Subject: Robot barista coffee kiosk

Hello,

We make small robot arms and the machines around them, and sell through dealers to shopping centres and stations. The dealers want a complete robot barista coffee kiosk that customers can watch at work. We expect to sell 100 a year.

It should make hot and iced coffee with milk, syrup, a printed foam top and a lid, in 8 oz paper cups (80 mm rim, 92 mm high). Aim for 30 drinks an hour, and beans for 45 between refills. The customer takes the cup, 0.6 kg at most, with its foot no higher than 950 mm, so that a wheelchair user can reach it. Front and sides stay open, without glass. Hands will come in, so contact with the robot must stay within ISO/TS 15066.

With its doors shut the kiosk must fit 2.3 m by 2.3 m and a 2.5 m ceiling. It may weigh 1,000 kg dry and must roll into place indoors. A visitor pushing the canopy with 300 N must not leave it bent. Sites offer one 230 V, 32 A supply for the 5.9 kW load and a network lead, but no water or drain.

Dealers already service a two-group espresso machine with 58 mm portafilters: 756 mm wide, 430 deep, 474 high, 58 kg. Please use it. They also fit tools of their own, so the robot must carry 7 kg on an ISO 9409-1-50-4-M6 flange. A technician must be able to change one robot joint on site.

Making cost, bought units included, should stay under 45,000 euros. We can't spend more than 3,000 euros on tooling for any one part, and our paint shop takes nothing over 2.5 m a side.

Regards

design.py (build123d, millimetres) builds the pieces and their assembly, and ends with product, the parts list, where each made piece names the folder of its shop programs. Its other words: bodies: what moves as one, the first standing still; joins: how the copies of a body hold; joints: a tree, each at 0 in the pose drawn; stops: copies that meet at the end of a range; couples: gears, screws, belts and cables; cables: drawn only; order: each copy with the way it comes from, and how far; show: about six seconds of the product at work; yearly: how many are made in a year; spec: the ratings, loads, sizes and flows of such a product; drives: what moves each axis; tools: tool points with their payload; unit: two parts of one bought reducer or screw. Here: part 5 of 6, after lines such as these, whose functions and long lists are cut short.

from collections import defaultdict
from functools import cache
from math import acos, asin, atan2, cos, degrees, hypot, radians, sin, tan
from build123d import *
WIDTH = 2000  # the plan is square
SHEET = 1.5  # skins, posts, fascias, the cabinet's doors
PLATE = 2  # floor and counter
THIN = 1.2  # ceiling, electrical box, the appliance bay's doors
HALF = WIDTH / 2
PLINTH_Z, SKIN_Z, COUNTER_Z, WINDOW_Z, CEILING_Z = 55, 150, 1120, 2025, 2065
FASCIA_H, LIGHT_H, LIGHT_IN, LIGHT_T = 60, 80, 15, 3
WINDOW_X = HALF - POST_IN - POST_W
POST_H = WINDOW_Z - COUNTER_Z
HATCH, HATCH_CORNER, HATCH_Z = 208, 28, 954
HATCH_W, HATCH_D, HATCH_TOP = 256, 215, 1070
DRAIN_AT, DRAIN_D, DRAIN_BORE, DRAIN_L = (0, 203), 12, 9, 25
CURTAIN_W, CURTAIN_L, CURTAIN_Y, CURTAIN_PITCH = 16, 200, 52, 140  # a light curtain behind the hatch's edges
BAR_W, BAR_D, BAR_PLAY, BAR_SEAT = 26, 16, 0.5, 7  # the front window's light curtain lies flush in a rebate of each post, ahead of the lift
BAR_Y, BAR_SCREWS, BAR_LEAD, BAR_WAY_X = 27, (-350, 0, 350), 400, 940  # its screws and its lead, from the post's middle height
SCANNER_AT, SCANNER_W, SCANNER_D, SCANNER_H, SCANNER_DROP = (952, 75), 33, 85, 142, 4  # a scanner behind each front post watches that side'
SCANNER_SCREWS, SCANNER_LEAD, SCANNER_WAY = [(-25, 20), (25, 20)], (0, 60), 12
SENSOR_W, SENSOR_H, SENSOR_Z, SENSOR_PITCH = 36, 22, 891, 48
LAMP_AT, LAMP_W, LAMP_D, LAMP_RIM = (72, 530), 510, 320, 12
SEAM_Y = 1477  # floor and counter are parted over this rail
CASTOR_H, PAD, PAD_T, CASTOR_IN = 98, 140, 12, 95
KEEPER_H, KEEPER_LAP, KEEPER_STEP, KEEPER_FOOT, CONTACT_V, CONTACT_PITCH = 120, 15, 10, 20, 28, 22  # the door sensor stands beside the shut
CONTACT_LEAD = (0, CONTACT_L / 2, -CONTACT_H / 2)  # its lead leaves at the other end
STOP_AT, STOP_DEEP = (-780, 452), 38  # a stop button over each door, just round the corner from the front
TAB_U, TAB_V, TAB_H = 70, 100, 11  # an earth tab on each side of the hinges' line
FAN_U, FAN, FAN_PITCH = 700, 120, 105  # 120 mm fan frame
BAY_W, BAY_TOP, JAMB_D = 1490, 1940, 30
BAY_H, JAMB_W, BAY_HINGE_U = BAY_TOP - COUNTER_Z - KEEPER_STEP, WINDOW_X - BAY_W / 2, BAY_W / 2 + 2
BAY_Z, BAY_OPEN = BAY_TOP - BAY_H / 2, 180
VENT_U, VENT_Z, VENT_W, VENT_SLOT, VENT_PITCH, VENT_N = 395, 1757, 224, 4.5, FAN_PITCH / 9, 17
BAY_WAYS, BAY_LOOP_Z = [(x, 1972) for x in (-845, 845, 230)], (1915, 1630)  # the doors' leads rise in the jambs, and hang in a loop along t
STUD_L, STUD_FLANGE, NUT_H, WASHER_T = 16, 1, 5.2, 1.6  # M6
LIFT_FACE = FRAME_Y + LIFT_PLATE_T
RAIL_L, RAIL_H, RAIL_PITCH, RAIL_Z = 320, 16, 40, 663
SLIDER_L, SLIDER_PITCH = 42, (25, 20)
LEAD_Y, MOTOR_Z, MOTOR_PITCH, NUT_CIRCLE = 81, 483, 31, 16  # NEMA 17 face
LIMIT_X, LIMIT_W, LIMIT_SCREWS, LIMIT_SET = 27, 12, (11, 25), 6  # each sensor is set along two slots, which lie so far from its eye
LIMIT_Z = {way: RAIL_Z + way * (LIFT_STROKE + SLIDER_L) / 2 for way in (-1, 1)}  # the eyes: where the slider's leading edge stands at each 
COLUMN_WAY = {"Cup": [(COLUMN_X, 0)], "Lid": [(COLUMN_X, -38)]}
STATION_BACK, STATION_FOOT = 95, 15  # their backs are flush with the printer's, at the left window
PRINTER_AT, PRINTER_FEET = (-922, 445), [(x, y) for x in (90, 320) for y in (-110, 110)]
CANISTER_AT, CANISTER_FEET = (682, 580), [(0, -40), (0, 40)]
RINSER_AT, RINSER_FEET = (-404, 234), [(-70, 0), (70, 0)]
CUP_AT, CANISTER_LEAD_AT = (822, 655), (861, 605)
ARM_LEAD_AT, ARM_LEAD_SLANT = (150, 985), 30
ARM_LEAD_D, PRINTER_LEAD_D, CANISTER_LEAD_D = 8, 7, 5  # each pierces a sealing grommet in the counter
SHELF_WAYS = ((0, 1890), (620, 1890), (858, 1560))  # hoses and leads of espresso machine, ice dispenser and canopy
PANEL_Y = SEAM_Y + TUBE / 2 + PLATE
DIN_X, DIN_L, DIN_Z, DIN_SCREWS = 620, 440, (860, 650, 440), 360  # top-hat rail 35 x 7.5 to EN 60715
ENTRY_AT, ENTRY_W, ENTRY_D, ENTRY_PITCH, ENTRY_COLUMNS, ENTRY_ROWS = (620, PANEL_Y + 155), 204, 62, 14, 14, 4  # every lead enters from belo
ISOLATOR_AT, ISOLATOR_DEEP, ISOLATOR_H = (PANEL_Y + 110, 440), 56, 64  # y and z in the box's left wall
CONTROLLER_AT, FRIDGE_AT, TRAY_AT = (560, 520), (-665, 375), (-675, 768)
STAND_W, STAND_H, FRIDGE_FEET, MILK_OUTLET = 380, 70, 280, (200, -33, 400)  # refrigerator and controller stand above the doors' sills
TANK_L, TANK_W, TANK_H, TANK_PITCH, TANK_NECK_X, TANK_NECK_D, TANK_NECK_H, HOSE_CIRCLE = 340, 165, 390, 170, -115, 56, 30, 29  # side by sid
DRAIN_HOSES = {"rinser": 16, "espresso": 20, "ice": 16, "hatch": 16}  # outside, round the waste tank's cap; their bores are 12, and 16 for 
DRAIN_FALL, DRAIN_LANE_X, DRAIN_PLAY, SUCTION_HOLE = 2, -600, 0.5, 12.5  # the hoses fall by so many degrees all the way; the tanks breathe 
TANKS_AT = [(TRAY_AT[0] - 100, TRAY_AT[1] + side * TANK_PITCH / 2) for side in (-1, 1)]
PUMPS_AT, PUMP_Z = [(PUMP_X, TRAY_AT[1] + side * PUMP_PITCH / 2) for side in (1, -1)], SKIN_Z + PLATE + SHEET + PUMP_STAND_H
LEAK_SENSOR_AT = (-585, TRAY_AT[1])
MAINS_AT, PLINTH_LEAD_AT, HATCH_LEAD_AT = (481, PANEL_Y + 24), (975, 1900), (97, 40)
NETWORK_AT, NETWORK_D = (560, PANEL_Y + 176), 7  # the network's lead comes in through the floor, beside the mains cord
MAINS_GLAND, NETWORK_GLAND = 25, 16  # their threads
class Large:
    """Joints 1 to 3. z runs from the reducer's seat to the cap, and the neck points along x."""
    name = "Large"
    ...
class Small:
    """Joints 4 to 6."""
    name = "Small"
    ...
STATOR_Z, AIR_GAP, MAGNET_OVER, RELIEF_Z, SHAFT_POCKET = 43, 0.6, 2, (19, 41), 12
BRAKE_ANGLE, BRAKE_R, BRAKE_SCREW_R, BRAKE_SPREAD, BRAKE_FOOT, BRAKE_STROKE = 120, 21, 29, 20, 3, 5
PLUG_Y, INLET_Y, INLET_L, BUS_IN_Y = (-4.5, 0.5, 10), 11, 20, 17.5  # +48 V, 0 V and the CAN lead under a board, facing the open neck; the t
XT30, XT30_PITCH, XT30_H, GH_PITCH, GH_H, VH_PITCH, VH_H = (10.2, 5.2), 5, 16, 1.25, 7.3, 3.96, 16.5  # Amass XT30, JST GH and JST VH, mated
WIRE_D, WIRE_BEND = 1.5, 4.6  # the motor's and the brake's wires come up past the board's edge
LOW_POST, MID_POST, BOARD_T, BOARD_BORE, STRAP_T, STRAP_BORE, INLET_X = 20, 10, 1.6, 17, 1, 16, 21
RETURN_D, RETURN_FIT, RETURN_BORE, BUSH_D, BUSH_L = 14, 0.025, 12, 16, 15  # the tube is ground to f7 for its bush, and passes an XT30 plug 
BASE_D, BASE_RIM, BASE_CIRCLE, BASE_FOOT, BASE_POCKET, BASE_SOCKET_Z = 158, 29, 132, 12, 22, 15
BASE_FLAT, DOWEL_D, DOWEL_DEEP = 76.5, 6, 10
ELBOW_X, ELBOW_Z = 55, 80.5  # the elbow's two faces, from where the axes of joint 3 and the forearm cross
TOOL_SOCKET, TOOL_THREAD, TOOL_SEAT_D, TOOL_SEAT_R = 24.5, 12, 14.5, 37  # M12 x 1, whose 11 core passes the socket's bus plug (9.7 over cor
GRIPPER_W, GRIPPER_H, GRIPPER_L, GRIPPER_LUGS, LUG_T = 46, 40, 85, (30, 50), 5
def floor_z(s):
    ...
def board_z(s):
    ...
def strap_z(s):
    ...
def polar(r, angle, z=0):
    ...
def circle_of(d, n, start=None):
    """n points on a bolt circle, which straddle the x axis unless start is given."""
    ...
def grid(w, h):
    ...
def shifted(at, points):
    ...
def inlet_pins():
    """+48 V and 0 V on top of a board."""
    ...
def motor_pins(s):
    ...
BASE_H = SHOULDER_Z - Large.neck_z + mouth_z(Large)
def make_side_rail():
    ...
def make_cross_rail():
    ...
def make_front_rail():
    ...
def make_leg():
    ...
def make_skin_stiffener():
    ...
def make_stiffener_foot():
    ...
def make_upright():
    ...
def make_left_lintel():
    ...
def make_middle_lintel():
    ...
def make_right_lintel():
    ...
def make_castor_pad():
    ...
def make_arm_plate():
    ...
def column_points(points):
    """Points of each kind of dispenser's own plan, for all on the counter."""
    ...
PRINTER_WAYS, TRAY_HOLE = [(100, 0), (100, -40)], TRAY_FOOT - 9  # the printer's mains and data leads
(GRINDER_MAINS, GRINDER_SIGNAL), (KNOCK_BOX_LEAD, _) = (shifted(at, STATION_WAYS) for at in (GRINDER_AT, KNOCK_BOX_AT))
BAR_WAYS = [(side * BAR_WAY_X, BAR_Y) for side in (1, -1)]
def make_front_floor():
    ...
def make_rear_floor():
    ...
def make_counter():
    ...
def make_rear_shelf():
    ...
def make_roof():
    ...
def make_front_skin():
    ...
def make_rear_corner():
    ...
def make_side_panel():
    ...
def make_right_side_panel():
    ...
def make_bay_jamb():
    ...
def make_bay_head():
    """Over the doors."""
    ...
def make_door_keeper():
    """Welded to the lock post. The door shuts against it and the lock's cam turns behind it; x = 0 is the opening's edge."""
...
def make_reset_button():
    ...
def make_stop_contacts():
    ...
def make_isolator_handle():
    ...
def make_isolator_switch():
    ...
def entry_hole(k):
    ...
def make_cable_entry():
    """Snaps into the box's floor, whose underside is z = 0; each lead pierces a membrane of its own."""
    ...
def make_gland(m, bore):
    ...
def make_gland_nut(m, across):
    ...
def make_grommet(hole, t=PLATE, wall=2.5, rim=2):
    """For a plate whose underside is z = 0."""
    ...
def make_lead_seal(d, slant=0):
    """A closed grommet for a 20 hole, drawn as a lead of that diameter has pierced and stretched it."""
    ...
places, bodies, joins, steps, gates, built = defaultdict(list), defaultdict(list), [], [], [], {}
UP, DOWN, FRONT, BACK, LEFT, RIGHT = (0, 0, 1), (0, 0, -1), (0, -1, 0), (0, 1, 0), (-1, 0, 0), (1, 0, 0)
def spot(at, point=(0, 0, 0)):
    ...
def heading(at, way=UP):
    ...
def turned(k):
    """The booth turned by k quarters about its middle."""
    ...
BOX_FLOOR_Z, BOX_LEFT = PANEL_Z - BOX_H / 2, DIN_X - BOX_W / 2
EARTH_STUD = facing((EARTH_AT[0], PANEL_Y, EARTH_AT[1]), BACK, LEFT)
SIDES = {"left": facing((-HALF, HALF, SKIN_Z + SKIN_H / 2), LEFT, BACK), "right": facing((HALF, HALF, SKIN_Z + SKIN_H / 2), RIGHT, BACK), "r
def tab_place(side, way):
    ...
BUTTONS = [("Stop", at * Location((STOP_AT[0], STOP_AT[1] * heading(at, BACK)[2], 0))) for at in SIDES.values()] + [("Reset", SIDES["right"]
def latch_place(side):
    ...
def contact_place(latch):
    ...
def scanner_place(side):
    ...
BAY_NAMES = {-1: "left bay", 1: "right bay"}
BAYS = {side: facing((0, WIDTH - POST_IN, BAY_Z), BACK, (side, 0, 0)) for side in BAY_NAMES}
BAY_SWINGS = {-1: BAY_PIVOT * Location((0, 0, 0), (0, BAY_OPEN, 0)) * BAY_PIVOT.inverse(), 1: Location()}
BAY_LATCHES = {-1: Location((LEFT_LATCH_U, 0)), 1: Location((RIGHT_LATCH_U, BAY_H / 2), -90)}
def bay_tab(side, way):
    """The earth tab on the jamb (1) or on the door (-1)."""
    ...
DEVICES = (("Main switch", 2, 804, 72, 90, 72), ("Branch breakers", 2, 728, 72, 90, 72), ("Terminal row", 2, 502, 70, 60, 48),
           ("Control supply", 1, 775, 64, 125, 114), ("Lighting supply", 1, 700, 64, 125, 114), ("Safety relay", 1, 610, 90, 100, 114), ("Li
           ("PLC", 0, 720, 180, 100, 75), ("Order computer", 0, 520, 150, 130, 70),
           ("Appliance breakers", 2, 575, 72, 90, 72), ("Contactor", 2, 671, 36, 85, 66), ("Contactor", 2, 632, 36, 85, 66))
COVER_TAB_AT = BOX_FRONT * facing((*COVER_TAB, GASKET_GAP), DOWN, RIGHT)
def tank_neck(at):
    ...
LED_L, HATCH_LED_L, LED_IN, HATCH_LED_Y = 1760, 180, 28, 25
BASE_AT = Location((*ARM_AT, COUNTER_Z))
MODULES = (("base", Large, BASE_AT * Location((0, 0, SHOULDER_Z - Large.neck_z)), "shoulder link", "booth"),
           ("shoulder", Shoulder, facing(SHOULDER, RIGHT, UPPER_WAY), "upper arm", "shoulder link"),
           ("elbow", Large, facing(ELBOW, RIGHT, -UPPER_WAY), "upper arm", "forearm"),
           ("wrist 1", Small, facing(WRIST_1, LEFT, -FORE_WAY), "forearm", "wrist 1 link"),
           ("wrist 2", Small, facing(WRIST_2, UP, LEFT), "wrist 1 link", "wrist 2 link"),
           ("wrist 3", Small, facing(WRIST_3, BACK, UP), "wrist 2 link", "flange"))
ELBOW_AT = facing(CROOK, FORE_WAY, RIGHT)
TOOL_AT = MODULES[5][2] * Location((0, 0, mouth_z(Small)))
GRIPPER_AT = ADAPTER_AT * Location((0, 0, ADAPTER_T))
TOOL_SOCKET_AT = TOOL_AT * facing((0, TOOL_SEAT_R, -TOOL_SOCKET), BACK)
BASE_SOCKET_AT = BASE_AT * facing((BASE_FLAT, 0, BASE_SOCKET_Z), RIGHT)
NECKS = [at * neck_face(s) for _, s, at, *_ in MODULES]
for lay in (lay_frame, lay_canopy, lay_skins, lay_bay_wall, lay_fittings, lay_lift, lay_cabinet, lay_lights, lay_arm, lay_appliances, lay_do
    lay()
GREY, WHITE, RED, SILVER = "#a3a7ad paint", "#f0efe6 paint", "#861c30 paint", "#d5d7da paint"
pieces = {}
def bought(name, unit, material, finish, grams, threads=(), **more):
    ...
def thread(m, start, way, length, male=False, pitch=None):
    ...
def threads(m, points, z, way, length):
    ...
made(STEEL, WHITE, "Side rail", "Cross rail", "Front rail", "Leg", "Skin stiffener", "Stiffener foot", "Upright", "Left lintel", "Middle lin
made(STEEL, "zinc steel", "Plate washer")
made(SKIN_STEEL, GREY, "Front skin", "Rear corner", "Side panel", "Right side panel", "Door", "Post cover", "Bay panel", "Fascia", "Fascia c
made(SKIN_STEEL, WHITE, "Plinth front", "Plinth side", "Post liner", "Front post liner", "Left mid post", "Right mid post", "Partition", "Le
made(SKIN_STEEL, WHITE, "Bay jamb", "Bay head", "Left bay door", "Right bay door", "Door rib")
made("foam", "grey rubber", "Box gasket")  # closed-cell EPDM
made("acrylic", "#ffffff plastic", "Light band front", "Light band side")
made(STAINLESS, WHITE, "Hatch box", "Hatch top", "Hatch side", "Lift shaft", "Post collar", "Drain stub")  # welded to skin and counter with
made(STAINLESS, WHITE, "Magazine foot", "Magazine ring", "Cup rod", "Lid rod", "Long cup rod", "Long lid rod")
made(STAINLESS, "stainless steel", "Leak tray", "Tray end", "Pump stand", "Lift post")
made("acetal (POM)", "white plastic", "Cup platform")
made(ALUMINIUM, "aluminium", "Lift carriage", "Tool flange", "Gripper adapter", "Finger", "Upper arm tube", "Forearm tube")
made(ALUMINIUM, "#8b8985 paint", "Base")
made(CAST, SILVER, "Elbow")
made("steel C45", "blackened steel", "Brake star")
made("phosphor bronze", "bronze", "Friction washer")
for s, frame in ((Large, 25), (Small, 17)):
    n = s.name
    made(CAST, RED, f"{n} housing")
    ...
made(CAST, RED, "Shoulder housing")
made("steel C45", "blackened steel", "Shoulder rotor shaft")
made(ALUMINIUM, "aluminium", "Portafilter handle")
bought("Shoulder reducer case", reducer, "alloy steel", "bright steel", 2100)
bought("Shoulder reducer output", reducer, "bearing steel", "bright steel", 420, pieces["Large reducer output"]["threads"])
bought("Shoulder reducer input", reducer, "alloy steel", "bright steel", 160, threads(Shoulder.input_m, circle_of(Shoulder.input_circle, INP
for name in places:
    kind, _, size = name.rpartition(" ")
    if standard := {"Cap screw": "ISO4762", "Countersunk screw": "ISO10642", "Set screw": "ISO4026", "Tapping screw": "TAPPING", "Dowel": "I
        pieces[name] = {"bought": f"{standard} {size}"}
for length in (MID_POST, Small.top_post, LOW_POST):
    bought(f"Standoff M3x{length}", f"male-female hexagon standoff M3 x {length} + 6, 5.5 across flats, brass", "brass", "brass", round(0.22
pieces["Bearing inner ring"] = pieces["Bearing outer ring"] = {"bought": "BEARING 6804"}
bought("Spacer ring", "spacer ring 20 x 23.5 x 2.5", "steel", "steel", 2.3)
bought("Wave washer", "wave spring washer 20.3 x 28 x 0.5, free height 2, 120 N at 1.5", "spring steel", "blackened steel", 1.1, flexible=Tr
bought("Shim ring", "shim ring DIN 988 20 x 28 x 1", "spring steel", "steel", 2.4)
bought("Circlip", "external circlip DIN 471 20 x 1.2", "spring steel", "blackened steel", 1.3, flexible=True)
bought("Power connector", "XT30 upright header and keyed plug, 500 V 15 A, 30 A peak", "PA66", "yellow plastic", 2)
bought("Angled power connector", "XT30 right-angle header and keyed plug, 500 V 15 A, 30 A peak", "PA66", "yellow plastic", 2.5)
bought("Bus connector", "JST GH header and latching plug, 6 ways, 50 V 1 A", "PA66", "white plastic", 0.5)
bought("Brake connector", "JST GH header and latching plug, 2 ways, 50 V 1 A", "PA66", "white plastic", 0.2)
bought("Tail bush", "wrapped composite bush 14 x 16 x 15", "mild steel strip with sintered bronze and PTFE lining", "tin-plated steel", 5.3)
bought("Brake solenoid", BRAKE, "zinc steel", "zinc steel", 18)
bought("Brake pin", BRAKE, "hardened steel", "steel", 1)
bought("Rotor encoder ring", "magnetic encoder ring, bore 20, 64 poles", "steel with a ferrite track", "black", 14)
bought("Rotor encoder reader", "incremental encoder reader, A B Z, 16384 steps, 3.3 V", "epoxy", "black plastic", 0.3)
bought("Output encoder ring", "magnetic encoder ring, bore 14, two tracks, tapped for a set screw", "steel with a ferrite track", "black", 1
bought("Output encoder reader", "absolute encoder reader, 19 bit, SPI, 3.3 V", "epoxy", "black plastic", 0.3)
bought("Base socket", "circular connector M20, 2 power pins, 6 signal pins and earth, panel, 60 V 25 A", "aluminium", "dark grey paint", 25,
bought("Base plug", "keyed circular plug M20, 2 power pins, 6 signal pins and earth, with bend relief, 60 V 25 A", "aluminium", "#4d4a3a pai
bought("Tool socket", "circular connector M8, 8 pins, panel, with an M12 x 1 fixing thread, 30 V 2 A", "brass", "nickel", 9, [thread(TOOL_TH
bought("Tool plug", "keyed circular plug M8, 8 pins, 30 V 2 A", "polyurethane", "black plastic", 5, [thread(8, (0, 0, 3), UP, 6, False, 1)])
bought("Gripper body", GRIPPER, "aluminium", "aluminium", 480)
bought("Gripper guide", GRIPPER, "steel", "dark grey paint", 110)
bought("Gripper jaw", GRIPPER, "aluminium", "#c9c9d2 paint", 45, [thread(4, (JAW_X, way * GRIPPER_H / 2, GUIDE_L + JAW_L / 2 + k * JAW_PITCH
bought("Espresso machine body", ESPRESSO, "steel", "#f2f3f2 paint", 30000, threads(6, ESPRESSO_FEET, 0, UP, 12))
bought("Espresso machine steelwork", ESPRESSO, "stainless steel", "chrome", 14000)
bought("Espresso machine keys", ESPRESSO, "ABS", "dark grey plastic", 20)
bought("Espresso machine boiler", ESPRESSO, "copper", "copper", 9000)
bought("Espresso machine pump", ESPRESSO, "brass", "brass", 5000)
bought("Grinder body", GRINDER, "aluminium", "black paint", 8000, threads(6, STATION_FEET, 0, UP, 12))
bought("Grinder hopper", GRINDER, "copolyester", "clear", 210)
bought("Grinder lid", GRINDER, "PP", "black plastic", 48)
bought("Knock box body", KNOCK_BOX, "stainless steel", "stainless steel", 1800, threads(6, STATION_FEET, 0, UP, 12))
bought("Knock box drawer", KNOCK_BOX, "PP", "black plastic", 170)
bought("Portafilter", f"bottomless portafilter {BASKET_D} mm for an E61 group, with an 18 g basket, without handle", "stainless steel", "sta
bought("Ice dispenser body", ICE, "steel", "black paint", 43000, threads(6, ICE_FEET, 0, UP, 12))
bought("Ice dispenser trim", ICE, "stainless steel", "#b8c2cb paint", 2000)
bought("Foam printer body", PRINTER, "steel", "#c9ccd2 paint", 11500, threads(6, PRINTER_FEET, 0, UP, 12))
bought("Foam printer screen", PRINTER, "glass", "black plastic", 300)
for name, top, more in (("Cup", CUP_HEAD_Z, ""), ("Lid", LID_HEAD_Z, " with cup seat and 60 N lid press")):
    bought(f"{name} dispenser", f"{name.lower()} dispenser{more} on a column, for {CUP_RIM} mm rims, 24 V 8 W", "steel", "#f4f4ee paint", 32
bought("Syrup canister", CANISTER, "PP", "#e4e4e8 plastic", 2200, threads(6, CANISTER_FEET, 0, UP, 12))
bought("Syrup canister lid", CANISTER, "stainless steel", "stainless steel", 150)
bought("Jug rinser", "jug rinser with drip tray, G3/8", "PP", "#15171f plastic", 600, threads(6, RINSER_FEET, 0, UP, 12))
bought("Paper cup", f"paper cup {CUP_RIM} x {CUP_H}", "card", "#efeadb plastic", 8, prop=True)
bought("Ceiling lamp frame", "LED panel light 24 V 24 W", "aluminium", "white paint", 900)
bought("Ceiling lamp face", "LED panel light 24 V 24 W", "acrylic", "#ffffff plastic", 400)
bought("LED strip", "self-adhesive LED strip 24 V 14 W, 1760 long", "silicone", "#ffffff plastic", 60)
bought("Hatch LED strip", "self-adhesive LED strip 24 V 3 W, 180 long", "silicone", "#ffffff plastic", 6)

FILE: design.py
bought("Castor", "levelling castor 60, stem M12, foot down, 500 kg", "aluminium", "dark grey paint", 1100, [thread(12, (0, 0, 0), UP, PAD_T, True)])
for name, grams in (("Hinge fixed leaf", 55), ("Hinge door leaf", 55), ("Hinge pin", 14)):
    bought(name, "weld-on steel hinge 80 x 60 with a pin to rivet", "mild steel S235", GREY, grams)
pieces["Hinge pin"]["set"] = True
LOCK = "cam lock 19 x 20, cam 45, 2 keys, keyed alike"
bought("Lock barrel", LOCK, "zinc die-cast", "chrome", 20.8, [thread(19, (0, 0, 0), DOWN, 20, True, 1)])
bought("Lock plug", LOCK, "zinc die-cast, with a zinc steel cam", "zinc steel", 28)
bought("Lock nut", LOCK, "zinc steel", "zinc steel", 3.2, [thread(19, (0, 0, -LOCK_DOOR), DOWN, LOCK_NUT, False, 1)])
bought("Door contact", "inductive safety door sensor 24 V, two channels, range 4, flat, on a foot with threaded inserts", "PBT", "yellow plastic", 25, threads(3, [(0, side * CONTACT_PITCH / 2) for side in (-1, 1)], 0, DOWN, 8))
bought("Earth tab", "weld-on earth tab 6.3 x 0.8", "mild steel S235", "tin-plated steel", 2)
bought("Weld stud", "weld stud ISO 13918 PT M6 x 16", "mild steel S235", "copper", 3.3, [thread(6, (0, 0, STUD_FLANGE), UP, STUD_L - STUD_FLANGE, True)])
bought("Ring terminal", "insulated crimp ring terminal M6 for 6 mm2", "copper", "yellow plastic", 2)
bought("Spring washer", "spring lock washer M6", "spring steel", "zinc steel", 0.8)
bought("Fan", "cabinet fan 120 x 25 with tapped corners, 24 V 3 W", "PBT", "black plastic", 140, threads(4, grid(FAN_PITCH, FAN_PITCH), 0, DOWN, 25))
RAIL, LIFT = f"profile rail and carriage miniature 15, cut to {RAIL_L}, 4.61 kN", "lead screw stepper motor 17 x 48, Tr8 x 8, 300 long, 24 V 2 A"
bought("Lift rail", RAIL, "bearing steel", "ground steel", 335)
bought("Lift slider", RAIL, "bearing steel", "ground steel", 59, [thread(3, (x, RAIL_H, z), FRONT, 5) for x, z in grid(*SLIDER_PITCH)])
bought("Lift motor", LIFT, "laminated steel", "black paint", 364, threads(3, grid(MOTOR_PITCH, MOTOR_PITCH), 0, DOWN, 4.5))
bought("Lift screw", LIFT, "stainless steel 304", "rolled steel", 99)
bought("Lift nut", LIFT, "brass", "brass", 14)
bought("Limit sensor", "inductive limit sensor 24 V, range 4, with slotted holes", "PBT", "orange plastic", 10)
bought("Cup sensor", "photoelectric cup sensor 24 V", "ABS", "black plastic", 35, [thread(3, (side * SENSOR_PITCH / 2, SHEET, 0), BACK, 8) for side in (-1, 1)])
for side, name in ((-1, "sender"), (1, "receiver")):
    bought(f"Light curtain {name}", f"{name} of a safety light curtain, 200 high, 14 mm finger resolution, two channels, 24 V 3 W", "aluminium", "yellow paint", 160, [thread(3, (0, CURTAIN_Y, way * CURTAIN_PITCH / 2), (-side, 0, 0), 6) for way in (-1, 1)])
    bought(f"Window curtain {name}", f"{name} of a slim safety light curtain, 900 high without dead zones, 14 mm finger resolution, range 3 m, two channels, 24 V 4 W", "aluminium", WHITE, 450)
bought("Window scanner", "flat safety laser scanner, 90 degree field, range 4 m, two channels, 24 V 2 W", "PC", "black plastic", 250)
bought("Post wiper", "snap-in rod wiper 16 x 22 x 4 / 6, food grade", "rubber NBR", "black rubber", 1.5)
bought("Top-hat rail", "top-hat rail 35 x 7.5, cut to 440", "zinc steel", "zinc steel", 150)
for (name, *_), unit, grams in zip(DEVICES, ("main switch with 30 mA residual-current breaker 230 V 32 A", "row of four live and neutral branch breakers 230 V, 6 to 10 A, with an earth bar", "row of rail terminals for live, neutral and earth, 41 A", "rail power supply 230 V to 24 V 240 W with fused outputs", "rail power supply 230 V to 24 V 240 W with fused outputs, for lights",
                                             "configurable two-channel safety relay 24 V, 28 inputs, monitored reset and contactor feedback, six instant and delayed contact pairs of 6 A", "stepper driver 24 V 3 A with step and direction inputs", "router 24 V 6 W", "PLC 24 V 8 W, 24 inputs, 4 transistor pulse outputs of 100 kHz, 16 relay outputs on a separately fed common", "industrial computer 24 V 30 W",
                                             "row of four live and neutral branch breakers 230 V, 6 to 20 A, with an earth bar", "two-pole contactor 230 V 40 A with a mirror contact, coil 24 V 4 W"), (450, 480, 200, 1000, 1000, 550, 200, 300, 600, 1400, 480, 230)):
    bought(name, f"{unit}, with rail clip", "PC", "light grey plastic", grams)
bought("Arm controller", "robot controller 230 V, 48 V 1200 W with brake resistor, CAN bus, safety-rated limits of speed, force and zones, two-channel inputs for a protective stop, a ramped stop and power off, closed top, IP44", "steel", "dark grey paint", 15400)
bought("Milk refrigerator", "milk refrigerator 40 l with a milk outlet, 230 V 80 W", "steel", "white paint", 17000, [thread(12, MILK_OUTLET, LEFT, 12, False, 1)])
bought("Rinse valve", "three-way solenoid valve for milk, 24 V 8 W", "PPSU", "black plastic", 150, [thread(12, (0, 0, 0), LEFT, 10, True, 1)])
TANK_NECK = [thread(TANK_NECK_D, (TANK_NECK_X, 0, TANK_H + TANK_NECK_H), DOWN, TANK_THREAD, True, 4)]
bought("Water barrel", "jerrycan 20 l for drinking water", "HDPE", "#7fb2d8 plastic", 900, TANK_NECK)
bought("Waste tank", "jerrycan 20 l for waste water", "HDPE", "grey plastic", 900, TANK_NECK)
for name, level in (("Suction cap", "empty"), ("Drain cap", "full")):
    bought(name, f"jerrycan {name.lower()} with a float switch for {level}, 24 V", "PP", "black plastic", 70, [thread(TANK_NECK_D, (0, 0, 0), DOWN, TANK_THREAD, False, 4)])
bought("Leak sensor", "self-adhesive leak sensor 24 V", "ABS", "black plastic", 15)

bought("Water pump", "diaphragm water pump 24 V 30 W with pressure switch and four outlets", "steel", "black paint", 900)
bought("Milk pump", "peristaltic milk pump 24 V 15 W", "steel", "black paint", 700)
STOP = "emergency stop button 22 mm, 40 mm head, twist release, 2 NC, 24 V, sealed to IP66"
bought("Stop button", STOP, "PA6", "red plastic", 30, [thread(22, (0, 0, 0), DOWN, 14, True, 1)])
bought("Stop contacts", STOP, "PA6", "black plastic", 35, [thread(22, (0, 0, 0), DOWN, 13, False, 1)])
RESET = "reset button 22 mm, flush blue head, 1 NO, lit 24 V, sealed to IP66"
bought("Reset button", RESET, "PA6", "blue plastic", 15, [thread(22, (0, 0, 0), DOWN, 14, True, 1)])
bought("Reset contacts", RESET, "PA6", "black plastic", 35, [thread(22, (0, 0, 0), DOWN, 13, False, 1)])
ISOLATOR = "two-pole isolator 230 V 40 A for a 22 mm hole, with a sealed handle that takes a padlock"
bought("Isolator handle", ISOLATOR, "PA6", "red plastic", 60, [thread(22, (0, 0, 0), DOWN, 14, True, 1)])
bought("Isolator switch", ISOLATOR, "PA6", "light grey plastic", 140, [thread(22, (0, 0, 0), DOWN, 13, False, 1)])
bought("Cable entry", f"snap-in membrane cable entry plate for {ENTRY_COLUMNS * ENTRY_ROWS} leads, IP54", "rubber", "grey rubber", 90)
bought("Mains gland", "cable gland M25 with strain relief", "PA6", "black plastic", 20, [thread(MAINS_GLAND, (0, 0, 0), DOWN, 10, True, 1.5)])
bought("Gland nut", "lock nut M25 x 1.5", "PA6", "black plastic", 4, [thread(MAINS_GLAND, (0, 0, 0), DOWN, 5, False, 1.5)])
bought("Network gland", "cable gland M16 with strain relief", "PA6", "black plastic", 9, [thread(NETWORK_GLAND, (0, 0, 0), DOWN, 10, True, 1.5)])
bought("Network gland nut", "lock nut M16 x 1.5", "PA6", "black plastic", 1.5, [thread(NETWORK_GLAND, (0, 0, 0), DOWN, 5, False, 1.5)])
bought("Small grommet", "rubber grommet for a 20 hole", "rubber", "black rubber", 2)
bought("Joint grommet", "rubber grommet for a 16 hole, bore 12", "rubber", "black rubber", 1)
bought("Hatch grommet", "rubber grommet for a 10 hole", "rubber", "black rubber", 0.5)
bought("Header grommet", "rubber grommet for a 12 hole", "rubber", "black rubber", 0.7)
bought("Large grommet", "rubber grommet for a 48 hole, with a collar 12 high", "rubber", "black rubber", 12)
for name, sizes in (("Arm", "8 to 10"), ("Printer", "6 to 8"), ("Canister", "4 to 6")):
    bought(f"{name} lead seal", f"sealing membrane grommet for a 20 hole and a lead of {sizes}, IP67", "rubber", "light grey rubber", 3)

# ---------------------------------------------------------------- leads and hoses
# 230 V 32 A, in the closed box: cord > terminal row > isolator > main switch with 30 mA breaker > branch breakers for refrigerator, arm controller (10 A) and both 24 V supplies,
#   and > two contactors in series > appliance breakers for espresso machine (20 A), ice dispenser, printer and grinder.
#   The cord's earth goes from the terminal row to the frame, by a welded stud of its own, and to the breakers' earth bars, where each branch's earth begins. Each door and the box's cover have an earth lead on a masked tab.
# 48 V, 25 A peak: arm controller > base plug > the six servo boards in a chain, on two 2.5 mm2 wires beside the CAN lead. Each board's bridge drives its motor, and limits it to the reducer's peak (18 A or 10 A);
#   its switch lifts its brake (48 V 3 W), and its 3.3 V rail feeds both encoder readers. The six-core CAN lead also takes 24 V 1 A and RS485 from the controller to the gripper; the last board's switch ends the bus.
# 24 V 10 A, control supply: PLC, router, order computer, safety relay, light curtains, scanners. The common of the PLC's relays is fed only through the safety relay (127 W on 6 A contacts);
#   they feed five dispensers with the three lid presses, canister, knock box, both pumps and the rinse valve, and hold the run lines of espresso machine, ice dispenser and grinder.
#   The PLC reads the safety relay's state, the grinder's ready contact, two limit sensors, the cup sensor, both float switches and the leak sensor; the last three stop the pumps and all orders. A pump is fed for 60 s at most at a time.
#   Its pulse outputs step the lift driver (2000 full steps a second for 80 mm/s), which is set for 70 N. When the safety relay opens, the PLC stops stepping, and afterwards runs the lift to a limit sensor.
#   Three stop buttons and five door sensors open the safety relay: it drops both contactors, cuts the PLC's common and the lift driver's supply, has the controller brake the arm at once, and cuts the 48 V 0.5 s later (stop category 1).
#   It closes again only on the reset button, and only if the mirror contacts of both contactors have closed.
#   A hand in the front window's curtain or a side window's scanner halts the arm (protective stop), and cuts the PLC's common and the lift driver's supply; one in the hatch's curtain cuts the lift driver's supply.
#   Within 500 of a window, where a hand can arrive before the arm has stopped, the controller's safe limits hold it to 250 mm/s and 65 N (ISO/TS 15066).
# 24 V 10 A, lighting supply: ceiling lamp, canopy strips, plinth strips, hatch strip (139 W in all) and five fans; the cabinet's left one draws air in, its other two and those in the bay's doors blow it out.
# Water: barrel > pump > espresso machine, ice dispenser, rinser and rinse valve; the drains, the hatch's too, fall to the waste tank.
# Coffee: hopper > the grinder's burrs and tamper > portafilter > right group > the cup; the spent puck goes to the knock box.
# Milk: refrigerator > rinse valve > pump > the espresso machine's frother > its spout > the cup. After each milk drink the valve changes over, and water flushes the line into the drip tray.
# Data: the site's network, which brings the orders > router > order computer, PLC, arm controller and printer.
cables, loom, taken = [], [], defaultdict(int)
BLACK, SIGNAL, HOSE = "black rubber", "grey plastic", "#e8eef0 plastic"
LIVE, NEUTRAL, EARTH = "#6b4226 plastic", "#1e5fc0 plastic", "#9ac21e plastic"
CORE_D, CORE_PITCH, CORES = 2.6, 2.9, ("#c0281e plastic", "black plastic", SIGNAL)
TRUNK_X, TRUNK_Y, TRUNK_Z, TRUNK_PITCH, TRUNK_LANES, STUB = 800, 1385, 1064, 9, 8, 40


def rounded(radius, *corners):
    """(point, direction) along those corners, each rounded to that radius."""
    points = [Vector(p) for p in corners]
    way = [(points[0], (points[1] - points[0]).normalized())]
    for a, b, c in zip(points, points[1:], points[2:]):
        u, v = (b - a).normalized(), (c - b).normalized()
        half = acos(max(-1, min(1, u.dot(v)))) / 2
        if half > 0.001:
            arc = [(b - u * radius * tan(half), u), (b + (v - u).normalized() * radius * (1 / cos(half) - 1), (u + v).normalized()), (b + v * radius * tan(half), v)]
            way += arc[(arc[0][0] - way[-1][0]).length < 0.5:]
    return way[:len(way) - ((points[-1] - way[-1][0]).length < 0.5)] + [(points[-1], (points[-1] - points[-2]).normalized())]


def on(body, way, at=Location()):
    return [[body, spot(at, p), heading(at, u)] for p, u in way]


def cable(d, finish, *stretches):
    cables.append({"d": d, "finish": finish, "through": [point for stretch in stretches for point in stretch]})


def backward(stretch):
    return [[body, p, [-v for v in u]] for body, p, u in reversed(stretch)]


def lead(d, finish, start, axes, *values, onward=()):
    """A lead in the booth that runs from its start along one axis after the other, each time to that coordinate; * stands for a slanted run to that point."""
    corners, radius = [list(start)], 3.6 * d
    for axis, value in zip(axes, values):
        corner = value if axis == "*" else [value if axis == name else old for name, old in zip("xyz", corners[-1])]
        jog = len(corners) > 1 and (Vector(corner) - Vector(corners[-1])).length < 2 * radius
        corners[len(corners) - jog:] = [corner]
    cable(d, finish, on("booth", rounded(radius, *corners)), onward)


def terminal(name, side):
    """The next free terminal on top (1) or underneath (-1) of a device on the rails, and the height to which its lead runs straight."""
    _, rail, x, w, h, _ = built["devices"][name]
    pitch = min(16, w / {"PLC": 20, "Lighting supply": 10, "Branch breakers": 7, "Appliance breakers": 7, "Safety relay": 18}.get(name, 5))
    taken[name, side] += 1
    z = DIN_Z[rail] + side * h / 2
    return (x - w / 2 + pitch * taken[name, side], PANEL_Y + 16, z), z + side * STUB


def jumper(d, finish, one, other, beyond=0):
    (start, high), (end, low) = terminal(*one), terminal(*other)
    if abs(high - low) < 8 * d:
        lead(d, finish, start, "zxz", min(high, low) - beyond if one[1] < 0 else max(high, low) + beyond, end[0], end[2])
    else:
        lead(d, finish, start, "zyzxyz", high, PANEL_Y + 123, low, end[0], end[1], end[2])


def feed(d, finish, source, axes, *values, onward=()):
    """From a terminal down through the box's floor, and up behind the box to its own lane in the loom under the counter; where a value is a function, it gets the lane's offset."""
    start, stub = terminal(*source)
    layer, lane = divmod(len(loom), TRUNK_LANES)
    (x, y), = shifted(ENTRY_AT, [entry_hole(len(loom))])
    offset, under = TRUNK_PITCH * lane, BOX_FLOOR_Z - 70 - (y - ENTRY_AT[1])
    loom.append(d)
    lead(d, finish, start, "zyxzyz" + axes, stub, y, x, under, TRUNK_Y + offset, TRUNK_Z - TRUNK_PITCH * layer, *(v(offset) if callable(v) else v for v in values), onward=onward)


def drain(name, start, z, *corners):
    """A hose from its outlet down to z, and on with a steady fall by those corners of the plan into its hole in the waste tank's cap."""
    d, (*neck, top) = DRAIN_HOSES[name], tank_neck(TANKS_AT[1])
    end = dict(zip(DRAIN_HOSES, shifted(neck, circle_of(HOSE_CIRCLE, 4))))[name]
    way = [start, (*start[:2], z)]
    for x, y in (*corners, end):
        u, v, w = way[-1]
        way.append((x, y, w - hypot(x - u, y - v) * tan(radians(DRAIN_FALL))))
    cable(d, SIGNAL, on("booth", rounded(3.6 * d, *way, (*end, top - 40))))


def left(offset):
    return offset - TRUNK_X


def right(offset):
    return TRUNK_X - 100 + offset


def door_loop(side, k, *corners):
    """The k-th lead from a jamb, down along the hinges in a slack loop, and on over the bay door by those corners."""
    (_, high, _), (_, low, _), down = bay_tab(side, 1), bay_tab(side, -1), (0, side, 0)
    deep, near = -JAMB_D - 10 - 5 * k, -JAMB_D - 5 * k
    fixed = [((BAY_HINGE_U, high, deep), LEFT), ((BAY_HINGE_U - 50, high + side * 50, deep), down)]
    swung = rounded(12, (BAY_HINGE_U - 8, low - side * 25, near), (BAY_HINGE_U - 8, low, near), (corners[0][0], low, near), *corners)
    return on("booth", fixed, BAYS[side]) + on(f"{BAY_NAMES[side]} door", swung, BAYS[side] * BAY_SWINGS[side])


def wire_bay(relay, lights):
    for (side, at), way in zip(BAYS.items(), BAY_WAYS):
        fixed, swung = (Vector(bay_tab(side, end)) - Vector(0, 0, TAB_H) for end in (1, -1))
        cable(3.5, EARTH, on("booth", [(fixed, DOWN)], at), door_loop(side, 2, tuple(swung)))
        fan = (VENT_U, side * (BAY_Z - VENT_Z + FAN / 2), -THIN - 20)
        feed(3, BLACK, lights, "xyz", *way, BAY_LOOP_Z[0] - 100, onward=door_loop(side, 0, fan))
    (x, y), (u, v, w) = BAY_WAYS[1], spot(BAYS[1].inverse() * contact_place(BAYS[-1] * BAY_LATCHES[-1]), CONTACT_LEAD)
    feed(3, BLACK, relay, "xyz", x - 4, y, BAY_LOOP_Z[0] - 100, onward=door_loop(1, 1, (VENT_U + FAN, v - STUB, w), (u, v - STUB, w), (u, v, w)))
    end = spot(contact_place(BAYS[1] * BAY_LATCHES[1]), CONTACT_LEAD)
    feed(3, BLACK, relay, "xyz*", *BAY_WAYS[2], end[2], end)


def wire_booth():
    floor, breakers, plc, relay, lights = SKIN_Z + PLATE, ("Branch breakers", -1), ("PLC", 1), ("Safety relay", 1), ("Lighting supply", 1)
    switched = ("Appliance breakers", -1)
    (_, _, z), _ = terminal("Terminal row", -1)
    lead(14, BLACK, (MAINS_AT[0], WIDTH + 250, 8), "yz", MAINS_AT[1], z)
    for k, finish in enumerate((LIVE, NEUTRAL)):
        pole, (y, z) = BOX_LEFT + ISOLATOR_DEEP - 12 - 14 * k, ISOLATOR_AT
        start, stub = terminal("Terminal row", 1)
        lead(5, finish, start, "zyxz", stub + 7 * k, y, pole, z + ISOLATOR_H / 2)
        start, stub = terminal("Main switch", 1)
        lead(5, finish, start, "zyzxz", stub, y, z - ISOLATOR_H / 2 - STUB - 7 * k, pole, z - ISOLATOR_H / 2)
        for one, other in ((("Main switch", -1), breakers), (("Main switch", -1), ("Contactor", -1)), (("Contactor", 1), ("Contactor-2", 1)), (("Contactor-2", -1), switched)):
            jumper(5, finish, one, other, 7 * k + 14 * (other == breakers))
    jumper(5, EARTH, ("Terminal row", 1), ("Branch breakers", 1))
    jumper(5, EARTH, ("Branch breakers", 1), ("Appliance breakers", 1), 7)
    (start, stub), (x, y, z) = terminal("Appliance breakers", 1), spot(COVER_TAB_AT, (0, 0, TAB_H))
    lead(5, EARTH, start, "zyzxzy", stub, y - 45, z + 250, x, z, y)  # its loop lets the cover be stood aside
    start, stub = terminal("Terminal row", -1)
    lug = spot(EARTH_STUD, (LUG_L, 0, STUD_FLANGE + NUT_H + LUG_AXIS))
    lead(5, EARTH, start, "zyx", lug[2], lug[1], lug[0])
    for name, at in SIDES.items():
        fixed, swung = tab_place(at, 1), tab_place(at, -1)
        cable(3.5, EARTH, on("booth", [((0, 0, TAB_H), UP), ((-TAB_U, TAB_V / 2, 85), (-0.45, 0.9, 0))], fixed), on(f"{name} door", [((0, 0, TAB_H), DOWN)], swung))
    for one, other in ((breakers, ("Control supply", -1)), (breakers, ("Lighting supply", -1)), (("Control supply", 1), ("PLC", -1)), (("Control supply", 1), ("Order computer", -1)), (("Control supply", -1), ("Router", -1)), (("Control supply", 1), ("Safety relay", -1)),
                       (relay, ("PLC", -1)), (relay, ("PLC", -1)), (("Safety relay", -1), ("Contactor", 1)), (("Safety relay", -1), ("Contactor-2", 1)),
                       (("Safety relay", -1), ("Lift driver", -1)), (("PLC", -1), ("Lift driver", 1)), (("Router", 1), ("PLC", -1)), (("Router", 1), ("Order computer", 1))):
        jumper(5, SIGNAL, one, other)

    (espresso, _), (ice, way_y), canopy = SHELF_WAYS
    (printer, printer_data), sockets = shifted(PRINTER_AT, PRINTER_WAYS), CONTROLLER_AT[0] - CONTROLLER[0] / 2
    fall, sag, rise, entry = sockets - 130, floor + STAND_H + 30, sockets - 65, floor + STAND_H + CONTROLLER[2] / 2  # each lead rises to the controller's end face from a drip loop
    for x, y in column_points(COLUMN_WAY):
        feed(5, SIGNAL, plc, "xyxz", left if x < 0 else right, y, x, COUNTER_Z)
    inlet = spot(Location((*CANISTER_AT, COUNTER_Z)), CANISTER_INLET)
    feed(CANISTER_LEAD_D, BLACK, plc, "xyz*", *CANISTER_LEAD_AT, COUNTER_Z + 25, inlet)
    feed(4, SIGNAL, plc, "xyz", espresso + 12, way_y, COUNTER_Z + 57)
    feed(4, SIGNAL, plc, "xyz", ice + 12, way_y, COUNTER_Z + 20)
    feed(CANISTER_LEAD_D, SIGNAL, plc, "xyxz", left, *reversed(GRINDER_SIGNAL), COUNTER_Z + STATION_FOOT)
    for x, y in PUMPS_AT:
        feed(5, SIGNAL, plc, "xyxz", left, y, x - 30, PUMP_Z + 75)
    valve = Vector(*FRIDGE_AT, floor + STAND_H) + Vector(MILK_OUTLET) + Vector(20, 0, 0)
    barrel, waste = (Vector(tank_neck(at)) for at in TANKS_AT)
    for x, y, z in (valve + Vector(0, 0, 55), barrel + Vector(0, 0, TANK_CAP_T), waste + Vector(0, 0, TANK_CAP_T), (*LEAK_SENSOR_AT, floor + SHEET + 12)):
        feed(3, BLACK, plc, "xyxz", left, y, x, z)
    for k, z in enumerate(LIMIT_Z.values()):
        feed(3, BLACK, plc, "xyxzyx", right, 280 + 10 * k, 70, z + 18 - 36 * k, LIFT_FACE + LIMIT_W / 2, LIMIT_X + LIMIT_W / 2)
    feed(3, BLACK, plc, "xyxzy", right, 300, 10, SENSOR_Z, HATCH_D + 24)
    feed(5, BLACK, ("Lift driver", 1), "xyxzy", right, 320, 12, MOTOR_Z - 35, LEAD_Y + 21.15)
    for side in (-1, 1):
        feed(4, BLACK, relay, "xyxzyx", right, 370 + 10 * side, side * (HATCH_W / 2 + 70), HATCH_Z, CURTAIN_Y, side * HATCH_W / 2)
    for at in SIDES.values():
        contact, fan = contact_place(latch_place(at)) * Location(CONTACT_LEAD), Location((0, 0, FAN / 2)) * at * Location((FAN_U, 0, -SHEET - 12))
        loop = [(0, STUB, -STUB), (0, STUB, 0)] if heading(contact, BACK)[2] < 0 else []  # a sensor under its cam takes its lead from below
        for source, ((x, y, z), *further) in ((relay, [spot(contact, p) for p in loop] + [spot(contact)]), (lights, [spot(fan)])):
            axes, values = ("xyx", (left if x < 0 else right, y, x)) if y < SEAM_Y else ("xy", (x, y))
            feed(3, BLACK, source, axes + "z" + "*" * len(further), *values, z, *further)
    for _, at in BUTTONS:
        (x, y, z), end = (spot(at, (0, 0, -deep)) for deep in (120, STOP_DEEP - 8))
        axes, values = ("xyx", (left if x < 0 else right, y, x)) if y < SEAM_Y else ("xy", (x, y))
        feed(4, SIGNAL, relay, axes + "z*z", *values, z - 110, (*end[:2], z - 110), z - 20)
    feed(3, BLACK, lights, "xyxzyz*z", right, 340, HATCH_LEAD_AT[0], HATCH_TOP + 30, HATCH_LEAD_AT[1], HATCH_TOP - 30, (60, HATCH_LED_Y, HATCH_TOP - 30), HATCH_TOP - 3)
    for k, source in enumerate((breakers, ("Safety relay", -1), ("Router", -1))):
        feed(7 - k, BLACK, source, "xyxzxzx", right, CONTROLLER_AT[1] + 20 - 40 * k, fall, sag, rise, entry, sockets)
    feed(7, BLACK, breakers, "xyxz", left, FRIDGE_AT[1], FRIDGE_AT[0] + 150, floor + STAND_H + 510)
    feed(PRINTER_LEAD_D, BLACK, switched, "xyz", printer[0], printer[1], COUNTER_Z + 15)
    feed(PRINTER_LEAD_D, BLACK, switched, "xyxz", left, *reversed(GRINDER_MAINS), COUNTER_Z + STATION_FOOT)
    feed(7, BLACK, switched, "xyz", ice, way_y + 12, COUNTER_Z + 20)
    feed(10, BLACK, switched, "xyz", espresso, way_y + 12, COUNTER_Z + 57)

    loft, ledge = CEILING_Z + 65, WINDOW_Z + FASCIA_H
    feed(4, BLACK, lights, "xyzyxz", canopy[0] + 3, canopy[1], loft, LAMP_AT[1], LAMP_AT[0], CEILING_Z)
    feed(4, BLACK, lights, "xyzxz", canopy[0] - 3, canopy[1], loft + 10, HALF - LED_IN, ledge + 3)
    for side, (x, y) in zip((1, -1), BAR_WAYS):
        feed(4, BLACK, relay, "xyxzx", left if x < 0 else right, y, x, COUNTER_Z + POST_H / 2 - BAR_LEAD, side * (WINDOW_X + BAR_D))
        x, y, z = spot(scanner_place(side), (*SCANNER_LEAD, -SCANNER_DROP))
        feed(4, BLACK, relay, "xyzyxz", canopy[0], canopy[1] + 4 * side, loft + 20 + 3 * side, y, x, z)
    wire_bay(relay, lights)
    feed(3, BLACK, lights, "xyzyz", *PLINTH_LEAD_AT, SKIN_Z - 30, PLINTH_LEAD_AT[1] - 40, SKIN_Z - 3)
    feed(PRINTER_LEAD_D, SIGNAL, ("Router", -1), "xyxz", left, printer_data[1], printer_data[0], COUNTER_Z + 15)
    feed(CANISTER_LEAD_D, BLACK, plc, "xyxz", left, *reversed(KNOCK_BOX_LEAD), COUNTER_Z + STATION_FOOT)
    (start, stub), ((x, y),) = terminal("Router", -1), shifted(ENTRY_AT, [entry_hole(len(loom))])
    loom.append(NETWORK_D)
    lead(NETWORK_D, SIGNAL, start, "zyxz*zy", stub - 10, y, x, floor + 60, (*NETWORK_AT, floor + 60), NETWORK_D / 2 + 1, WIDTH + 250)
    for k in (2, 3, 0):
        for z in (ledge + 1.5, SKIN_Z - 1.5):
            cable(2.5, BLACK, on("booth", rounded(12, (LED_L / 2, LED_IN, z), (HALF - 55, LED_IN, z), (HALF - LED_IN, 55, z), (HALF - LED_IN, HALF - LED_L / 2, z)), turned(k)))

    plug, (x, y) = spot(BASE_SOCKET_AT, (0, 0, 100)), ARM_LEAD_AT
    slope, low, lane = tan(radians(ARM_LEAD_SLANT)), TRUNK_Z - 80, CONTROLLER_AT[1] + 60
    drip = [(u, lane, z) for u, z in ((fall, low), (fall, sag), (rise, sag), (rise, entry), (sockets, entry))]
    cable(ARM_LEAD_D, BLACK, on("booth", rounded(29, plug, (x - 16 * slope, y, plug[2]), (x + (COUNTER_Z - 1 - low) * slope, y, low), *drip)))

    (water, water_y), (milk, milk_y), head, level = *PUMPS_AT, PUMP_Z + 80, TRUNK_Z - 110
    suction = barrel + Vector(circle_of(HOSE_CIRCLE, 4)[0])
    lead(10, HOSE, (suction.X, suction.Y, floor + 8), "zxyxz", 700, TRAY_AT[0], water_y + 22, water + 57, head)
    lead(8, HOSE, (water + 70, water_y, head), "zyxz", level, way_y - 3, espresso - 13, COUNTER_Z + 57)
    lead(8, HOSE, (water + 57, water_y, head), "zyxz", level - 10, way_y - 3, ice - 13, COUNTER_Z + 20)
    lead(8, HOSE, (water + 57, water_y - 22, head), "zyxz", level, RINSER_AT[1], RINSER_AT[0] + 11, COUNTER_Z)
    lead(6, HOSE, (water + 43, water_y - 10, head), "zyxz", valve.Z - 80, valve.Y, valve.X, valve.Z - 15)
    lead(6, HOSE, (valve.X + 20, valve.Y, valve.Z), "xyxz", valve.X + 70, milk_y, milk + 57, head)
    lead(6, HOSE, (milk + 75, milk_y - 22, head), "zyxz", level + 12, way_y + 9, espresso - 11, COUNTER_Z + 57)
    drain("espresso", (espresso + 2, way_y - 11, COUNTER_Z + 57), level - 40, (DRAIN_LANE_X, way_y - 11), (DRAIN_LANE_X, waste.Y + 300))
    drain("ice", (ice + 2, way_y - 11, COUNTER_Z + 20), level - 50, (DRAIN_LANE_X, way_y - 11), (DRAIN_LANE_X, waste.Y - 40))
    drain("rinser", (RINSER_AT[0] - 9, RINSER_AT[1], COUNTER_Z), level - 130, (DRAIN_LANE_X, RINSER_AT[1]), (DRAIN_LANE_X, waste.Y + 10))
    drain("hatch", spot(places["Drain stub"][0]), level - 240, (DRAIN_AT[0], TRAY_AT[1]))

def wire_arm():
    bend, loop = 9.5, 8

    def across(core):
        return CORE_PITCH * (core - 1)

    def top(k, core):
        """From a board's upper socket over into the return tube."""
        _, s, at, held, _ = MODULES[k]
        z, x, y = board_z(s) + BOARD_T, inlet_pins()[core % 2][0], INLET_Y - INLET_L
        low, high = z + XT30[1] / 2, z + XT30[1] / 2 + 2 * loop
        rise = [(x, y, low), (x, y - loop, low), (x, y - loop, high)] if core < 2 else [(INLET_X, BUS_IN_Y, z + GH_H), (INLET_X, BUS_IN_Y, high)]
        return on(held, rounded(loop, *rise, (0, across(core), high), (0, across(core), strap_z(s) - 3)), at)

    def neck(k, core):
        """From a board's lower socket out through the neck."""
        _, s, at, held, _ = MODULES[k]
        y = across(core)
        return on(held, [((s.lane, PLUG_Y[core], board_z(s) - (XT30_H if core < 2 else GH_H)), DOWN), *rounded(bend, (s.lane, y, s.neck_z + bend + 1), (s.lane, y, s.neck_z), (s.lane + bend + 2, y, s.neck_z))], at)

    def twisted(one, other, at):
        """Joins two stretches along the z of that frame, turning by degrees from how the one lies to how the other does."""
        a, b = ((at.inverse() * Location(point[1])).position for point in (one[-1], other[0]))
        start, r = degrees(atan2(a.Y, a.X)), hypot(a.X, a.Y)
        turn = (degrees(atan2(b.Y, b.X)) - start + 181) % 360 - 181
        return one + [[(one[-1] if n < 2 else other[0])[0], spot(at, polar(r, start + turn * n / 4, a.Z + (b.Z - a.Z) * n / 4)), one[-1][2]] for n in (1, 2, 3)] + other

    def through(k, core, onward):
        return twisted(top(k, core), onward, MODULES[k][2])

    for core, finish in enumerate(CORES):
        y = across(core)
        foot = on("booth", rounded(bend, (0, y, BASE_H - Large.socket + 4), (0, y, 5), (30, y, 5), (44, y, BASE_SOCKET_Z), (BASE_FLAT - 12, y, BASE_SOCKET_Z)), BASE_AT)
        crook = on("forearm", rounded(40, (ELBOW_X - Large.socket + 4, y, 0), (0, y, 0), (0, y, ELBOW_Z)), ELBOW_AT)
        inward = [backward(neck(k, core)) for k in range(6)]
        for way in (through(0, core, foot), through(1, core, inward[0]), twisted(neck(1, core), inward[2], NECKS[1]), through(2, core, twisted(crook, inward[3], ELBOW_AT)), through(3, core, inward[4]), through(4, core, inward[5])):
            cable(CORE_D, finish, way)
    y, z = across(2), -TOOL_SOCKET
    cable(CORE_D, SIGNAL, through(5, 2, on("flange", rounded(bend, (0, y, 4 - Small.socket), (0, y, z), (0, TOOL_SEAT_R - 8, z)), TOOL_AT)))
    for _, s, at, held, _ in MODULES:
        upper, edge = board_z(s) + BOARD_T, s.lead_r + 2 * WIRE_BEND
        for k, (x, _) in enumerate(motor_pins(s)):
            phase, row = divmod(k, s.motor_ways // 3)
            high = upper + VH_H + WIRE_BEND
            hole = WIRE_D * (phase - 1), WIRE_D * (row - (s.motor_ways // 3 - 1) / 2) - s.lead_r
            over = rounded(WIRE_BEND, (x, -edge, board_z(s)), (x, -edge, high), (x, -s.lead_r, high), (x, -s.lead_r, upper + VH_H))
            cable(WIRE_D, CORES[phase], on(held, [((*hole, STATOR_Z + s.stack + s.coil), UP), ((*hole, floor_z(s)), UP), *over], at))
        for side, finish in zip((-1, 1), CORES):
            coil = spot(Location((0, 0, 0), BRAKE_ANGLE), (BRAKE_R + 2, -5.5, floor_z(s) + 8 - 0.7 * side))
            x, high = side * GH_PITCH / 2, upper + GH_H + WIRE_BEND
            cable(1.2, finish, on(held, rounded(WIRE_BEND, coil, (x, edge, coil[2]), (x, edge, high), (x, s.lead_r, high), (x, s.lead_r, upper + GH_H)), at))
    # The gripper's lead is drawn plugged in, with a loop that clears the counter
    gland, plug = Vector(spot(GRIPPER_AT, (GRIPPER_W / 2 + 22, 0, 18))), Vector(spot(TOOL_SOCKET_AT, (0, 0, 32)))
    cable(5, BLACK, on("flange", [(gland, RIGHT), (gland + Vector(55, -2, -10), (0.94, 0, -0.34)), ((gland + plug) / 2 + Vector(70, 0, -20), BACK), (plug + Vector(32, 2, -7), (-0.92, 0, 0.39)), (plug, LEFT)]))


wire_booth()
wire_arm()


if __name__ == "__main__":
    assembly = Compound(children=[
        *[at * make_side_rail() for at in places["Side rail"]],  # Side rail
        *[at * make_cross_rail() for at in places["Cross rail"]],  # Cross rail
        *[at * make_castor_pad() for at in places["Castor pad"]],  # Castor pad
        *[at * make_castor() for at in places["Castor"]],  # Castor
        places["Front floor"][0] * make_front_floor(),  # Front floor-1
        places["Rear floor"][0] * make_rear_floor(),  # Rear floor-1
        *[at * make_leg() for at in places["Leg"]],  # Leg
        *[at * make_stiffener_foot() for at in places["Stiffener foot"]],  # Stiffener foot
        *[at * make_skin_stiffener() for at in places["Skin stiffener"]],  # Skin stiffener
        *[at * make_front_rail() for at in places["Front rail"]],  # Front rail
        places["Arm plate"][0] * make_arm_plate(),  # Arm plate-1
        places["Lift plate"][0] * make_lift_plate(),  # Lift plate-1
        places["Electrical plate"][0] * make_electrical_plate(),  # Electrical plate-1
        places["Box floor"][0] * make_box_floor(),  # Box floor-1
        places["Box roof"][0] * make_box_roof(),  # Box roof-1
        places["Box switch side"][0] * make_box_switch_side(),  # Box switch side-1
        places["Box side"][0] * make_box_side(),  # Box side-1
        places["Box gasket"][0] * make_box_gasket(),  # Box gasket-1
        places["Box cover"][0] * make_box_cover(),  # Box cover-1
        places["Cable entry"][0] * make_cable_entry(),  # Cable entry-1
        places["Isolator handle"][0] * make_isolator_handle(),  # Isolator handle-1
        places["Isolator switch"][0] * make_isolator_switch(),  # Isolator switch-1
        *[at * make_weld_stud() for at in places["Weld stud"]],  # Weld stud
        *[at * make_appliance_stand() for at in places["Appliance stand"]],  # Appliance stand
        places["Counter"][0] * make_counter(),  # Counter-1
        places["Rear shelf"][0] * make_rear_shelf(),  # Rear shelf-1
        places["Hatch box"][0] * make_hatch_box(),  # Hatch box-1
        places["Hatch top"][0] * make_hatch_top(),  # Hatch top-1
        places["Lift shaft"][0] * make_lift_shaft(),  # Lift shaft-1
        *[at * make_hatch_side() for at in places["Hatch side"]],  # Hatch side
        places["Post collar"][0] * make_post_collar(),  # Post collar-1
        places["Drain stub"][0] * make_drain_stub(),  # Drain stub-1
        places["Post wiper"][0] * make_post_wiper(),  # Post wiper-1
        places["Light curtain sender"][0] * make_light_curtain(-1),  # Light curtain sender-1
        places["Light curtain receiver"][0] * make_light_curtain(1),  # Light curtain receiver-1
        places["Window curtain sender"][0] * make_window_curtain(),  # Window curtain sender-1
        places["Window curtain receiver"][0] * make_window_curtain(),  # Window curtain receiver-1
        *[at * make_window_scanner() for at in places["Window scanner"]],  # Window scanner
        *[at * make_upright() for at in places["Upright"]],  # Upright
        places["Left lintel"][0] * make_left_lintel(),  # Left lintel-1
        places["Middle lintel"][0] * make_middle_lintel(),  # Middle lintel-1
        places["Right lintel"][0] * make_right_lintel(),  # Right lintel-1
        places["Partition"][0] * make_partition(),  # Partition-1
        *[at * make_post_cover() for at in places["Post cover"]],  # Post cover
        *[at * make_post_liner() for at in places["Post liner"]],  # Post liner
        *[at * make_front_post_liner() for at in places["Front post liner"]],  # Front post liner
        places["Left mid post"][0] * make_left_mid_post(),  # Left mid post-1
        places["Right mid post"][0] * make_right_mid_post(),  # Right mid post-1
        *[at * make_bay_panel() for at in places["Bay panel"]],  # Bay panel
        places["Left header"][0] * make_left_header(),  # Left header-1
        places["Right header"][0] * make_right_header(),  # Right header-1
        *[at * make_fascia() for at in places["Fascia"]],  # Fascia
        *[at * make_fascia_corner() for at in places["Fascia corner"]],  # Fascia corner
        *[at * make_fascia_ledge() for at in places["Fascia ledge"]],  # Fascia ledge
        *[at * make_roof() for at in places["Roof"]],  # Roof
        *[at * make_plinth_front() for at in places["Plinth front"]],  # Plinth front
        *[at * make_plinth_side() for at in places["Plinth side"]],  # Plinth side
        places["Front skin"][0] * make_front_skin(),  # Front skin-1
        *[at * make_rear_corner() for at in places["Rear corner"]],  # Rear corner
        *[at * make_side_panel() for at in places["Side panel"]],  # Side panel
        places["Right side panel"][0] * make_right_side_panel(),  # Right side panel-1
        *[at * make_bay_jamb() for at in places["Bay jamb"]],  # Bay jamb
        places["Bay head"][0] * make_bay_head(),  # Bay head-1
        *[at * make_door_keeper() for at in places["Door keeper"]],  # Door keeper
        *[at * make_hinge_fixed_leaf() for at in places["Hinge fixed leaf"]],  # Hinge fixed leaf
        *[at * make_earth_tab() for at in places["Earth tab"]],  # Earth tab
        *[at * make_door_contact() for at in places["Door contact"]],  # Door contact
        *[at * make_countersunk_screw(3, 8) for at in places["Countersunk screw M3x8"]],  # Countersunk screw M3x8
        *[at * make_fan() for at in places["Fan"]],  # Fan
        *[at * make_cap_screw(4, 12) for at in places["Cap screw M4x12"]],  # Cap screw M4x12
        places["Lift rail"][0] * make_lift_rail(),  # Lift rail-1
        places["Lift slider"][0] * make_lift_slider(),  # Lift slider-1
        *[at * make_cap_screw(3, 10) for at in places["Cap screw M3x10"]],  # Cap screw M3x10
        *[at * make_limit_sensor() for at in places["Limit sensor"]],  # Limit sensor
        *[at * make_cap_screw(3, 14) for at in places["Cap screw M3x14"]],  # Cap screw M3x14
        places["Motor bracket"][0] * make_motor_bracket(),  # Motor bracket-1
        places["Lift motor"][0] * make_lift_motor(),  # Lift motor-1
        places["Lift screw"][0] * make_lift_screw(),  # Lift screw-1
        *[at * make_cap_screw(3, 6) for at in places["Cap screw M3x6"]],  # Cap screw M3x6
        places["Lift carriage"][0] * make_lift_carriage(),  # Lift carriage-1
        places["Lift nut"][0] * make_lift_nut(),  # Lift nut-1
        *[at * make_cap_screw(5, 8) for at in places["Cap screw M5x8"]],  # Cap screw M5x8
        places["Lift post"][0] * make_lift_post(),  # Lift post-1
        places["Cap screw M6x25"][0] * make_cap_screw(6, 25),  # Cap screw M6x25-1
        places["Cup platform"][0] * make_cup_platform(),  # Cup platform-1
        places["Countersunk screw M6x16"][0] * make_countersunk_screw(6, 16),  # Countersunk screw M6x16-1
        places["Cup sensor"][0] * make_cup_sensor(),  # Cup sensor-1
        *[at * make_cap_screw(3, 8) for at in places["Cap screw M3x8"]],  # Cap screw M3x8
        *[at * make_din_rail() for at in places["Top-hat rail"]],  # Top-hat rail
        *[at * make_tapping_screw(4.8, 13) for at in places["Tapping screw 4.8x13"]],  # Tapping screw 4.8x13
        places["Ring terminal"][0] * make_ring_terminal(),  # Ring terminal-1
        places["Spring washer"][0] * make_ring(11.8, 6.1, WASHER_T),  # Spring washer-1
        *[at * make_plate_washer() for at in places["Plate washer"]],  # Plate washer
        *[at * make_nut_m6() for at in places["Nut M6"]],  # Nut M6
        places["Main switch"][0] * make_rail_device(*DEVICES[0][3:]),  # Main switch-1
        places["Branch breakers"][0] * make_rail_device(*DEVICES[1][3:]),  # Branch breakers-1
        places["Terminal row"][0] * make_rail_device(*DEVICES[2][3:]),  # Terminal row-1
        places["Control supply"][0] * make_rail_device(*DEVICES[3][3:]),  # Control supply-1
        places["Lighting supply"][0] * make_rail_device(*DEVICES[4][3:]),  # Lighting supply-1
        places["Safety relay"][0] * make_rail_device(*DEVICES[5][3:]),  # Safety relay-1
        places["Lift driver"][0] * make_rail_device(*DEVICES[6][3:]),  # Lift driver-1
        places["Router"][0] * make_rail_device(*DEVICES[7][3:]),  # Router-1
        places["PLC"][0] * make_rail_device(*DEVICES[8][3:]),  # PLC-1
        places["Order computer"][0] * make_rail_device(*DEVICES[9][3:]),  # Order computer-1
        places["Appliance breakers"][0] * make_rail_device(*DEVICES[10][3:]),  # Appliance breakers-1
        *[at * make_rail_device(*DEVICES[11][3:]) for at in places["Contactor"]],  # Contactor
        places["Arm controller"][0] * make_controller(),  # Arm controller-1
        places["Water pump"][0] * make_pump(),  # Water pump-1
        places["Milk pump"][0] * make_pump(),  # Milk pump-1
        places["Leak tray"][0] * make_leak_tray(),  # Leak tray-1
        places["Pump stand"][0] * make_pump_stand(),  # Pump stand-1
        places["Milk refrigerator"][0] * make_refrigerator(),  # Milk refrigerator-1
        places["Waste tank"][0] * make_tank(),  # Waste tank-1
        places["Water barrel"][0] * make_tank(),  # Water barrel-1
        places["Suction cap"][0] * make_tank_cap((SUCTION_HOLE,), TANK_H),  # Suction cap-1
        places["Drain cap"][0] * make_tank_cap(tuple(d + DRAIN_PLAY for d in DRAIN_HOSES.values()), 100),  # Drain cap-1
        places["Leak sensor"][0] * make_leak_sensor(),  # Leak sensor-1
        places["Rinse valve"][0] * make_rinse_valve(),  # Rinse valve-1
        *[at * make_tray_end() for at in places["Tray end"]],  # Tray end
        *[at * make_gland(MAINS_GLAND, 15) for at in places["Mains gland"]],  # Mains gland
        *[at * make_gland_nut(MAINS_GLAND, 32) for at in places["Gland nut"]],  # Gland nut
        places["Network gland"][0] * make_gland(NETWORK_GLAND, NETWORK_D),  # Network gland-1
        places["Network gland nut"][0] * make_gland_nut(NETWORK_GLAND, 22),  # Network gland nut-1
        *[at * make_stop_button() for at in places["Stop button"]],  # Stop button
        *[at * make_stop_contacts() for at in places["Stop contacts"]],  # Stop contacts
        places["Reset button"][0] * make_reset_button(),  # Reset button-1
        places["Reset contacts"][0] * make_stop_contacts(),  # Reset contacts-1
        *[at * make_grommet(20) for at in places["Small grommet"]],  # Small grommet
        *[at * make_grommet(48, rim=12) for at in places["Large grommet"]],  # Large grommet
        *[at * make_grommet(SCANNER_WAY, SHEET) for at in places["Header grommet"]],  # Header grommet
        places["Arm lead seal"][0] * make_lead_seal(ARM_LEAD_D, ARM_LEAD_SLANT),  # Arm lead seal-1
        *[at * make_lead_seal(PRINTER_LEAD_D) for at in places["Printer lead seal"]],  # Printer lead seal
        *[at * make_lead_seal(CANISTER_LEAD_D) for at in places["Canister lead seal"]],  # Canister lead seal
        places["Hatch grommet"][0] * make_grommet(10, SHEET),  # Hatch grommet-1
        *[at * make_grommet(STRAP_BORE, STRAP_T, (STRAP_BORE - RETURN_BORE) / 2) for at in places["Joint grommet"]],  # Joint grommet
        places["Ceiling"][0] * make_ceiling(),  # Ceiling-1
        *[at * make_ceiling_rib() for at in places["Ceiling rib"]],  # Ceiling rib
        *[at * make_tapping_screw(3.5, 9.5) for at in places["Tapping screw 3.5x9.5"]],  # Tapping screw 3.5x9.5
        places["Ceiling lamp frame"][0] * make_ceiling_lamp_frame(),  # Ceiling lamp frame-1
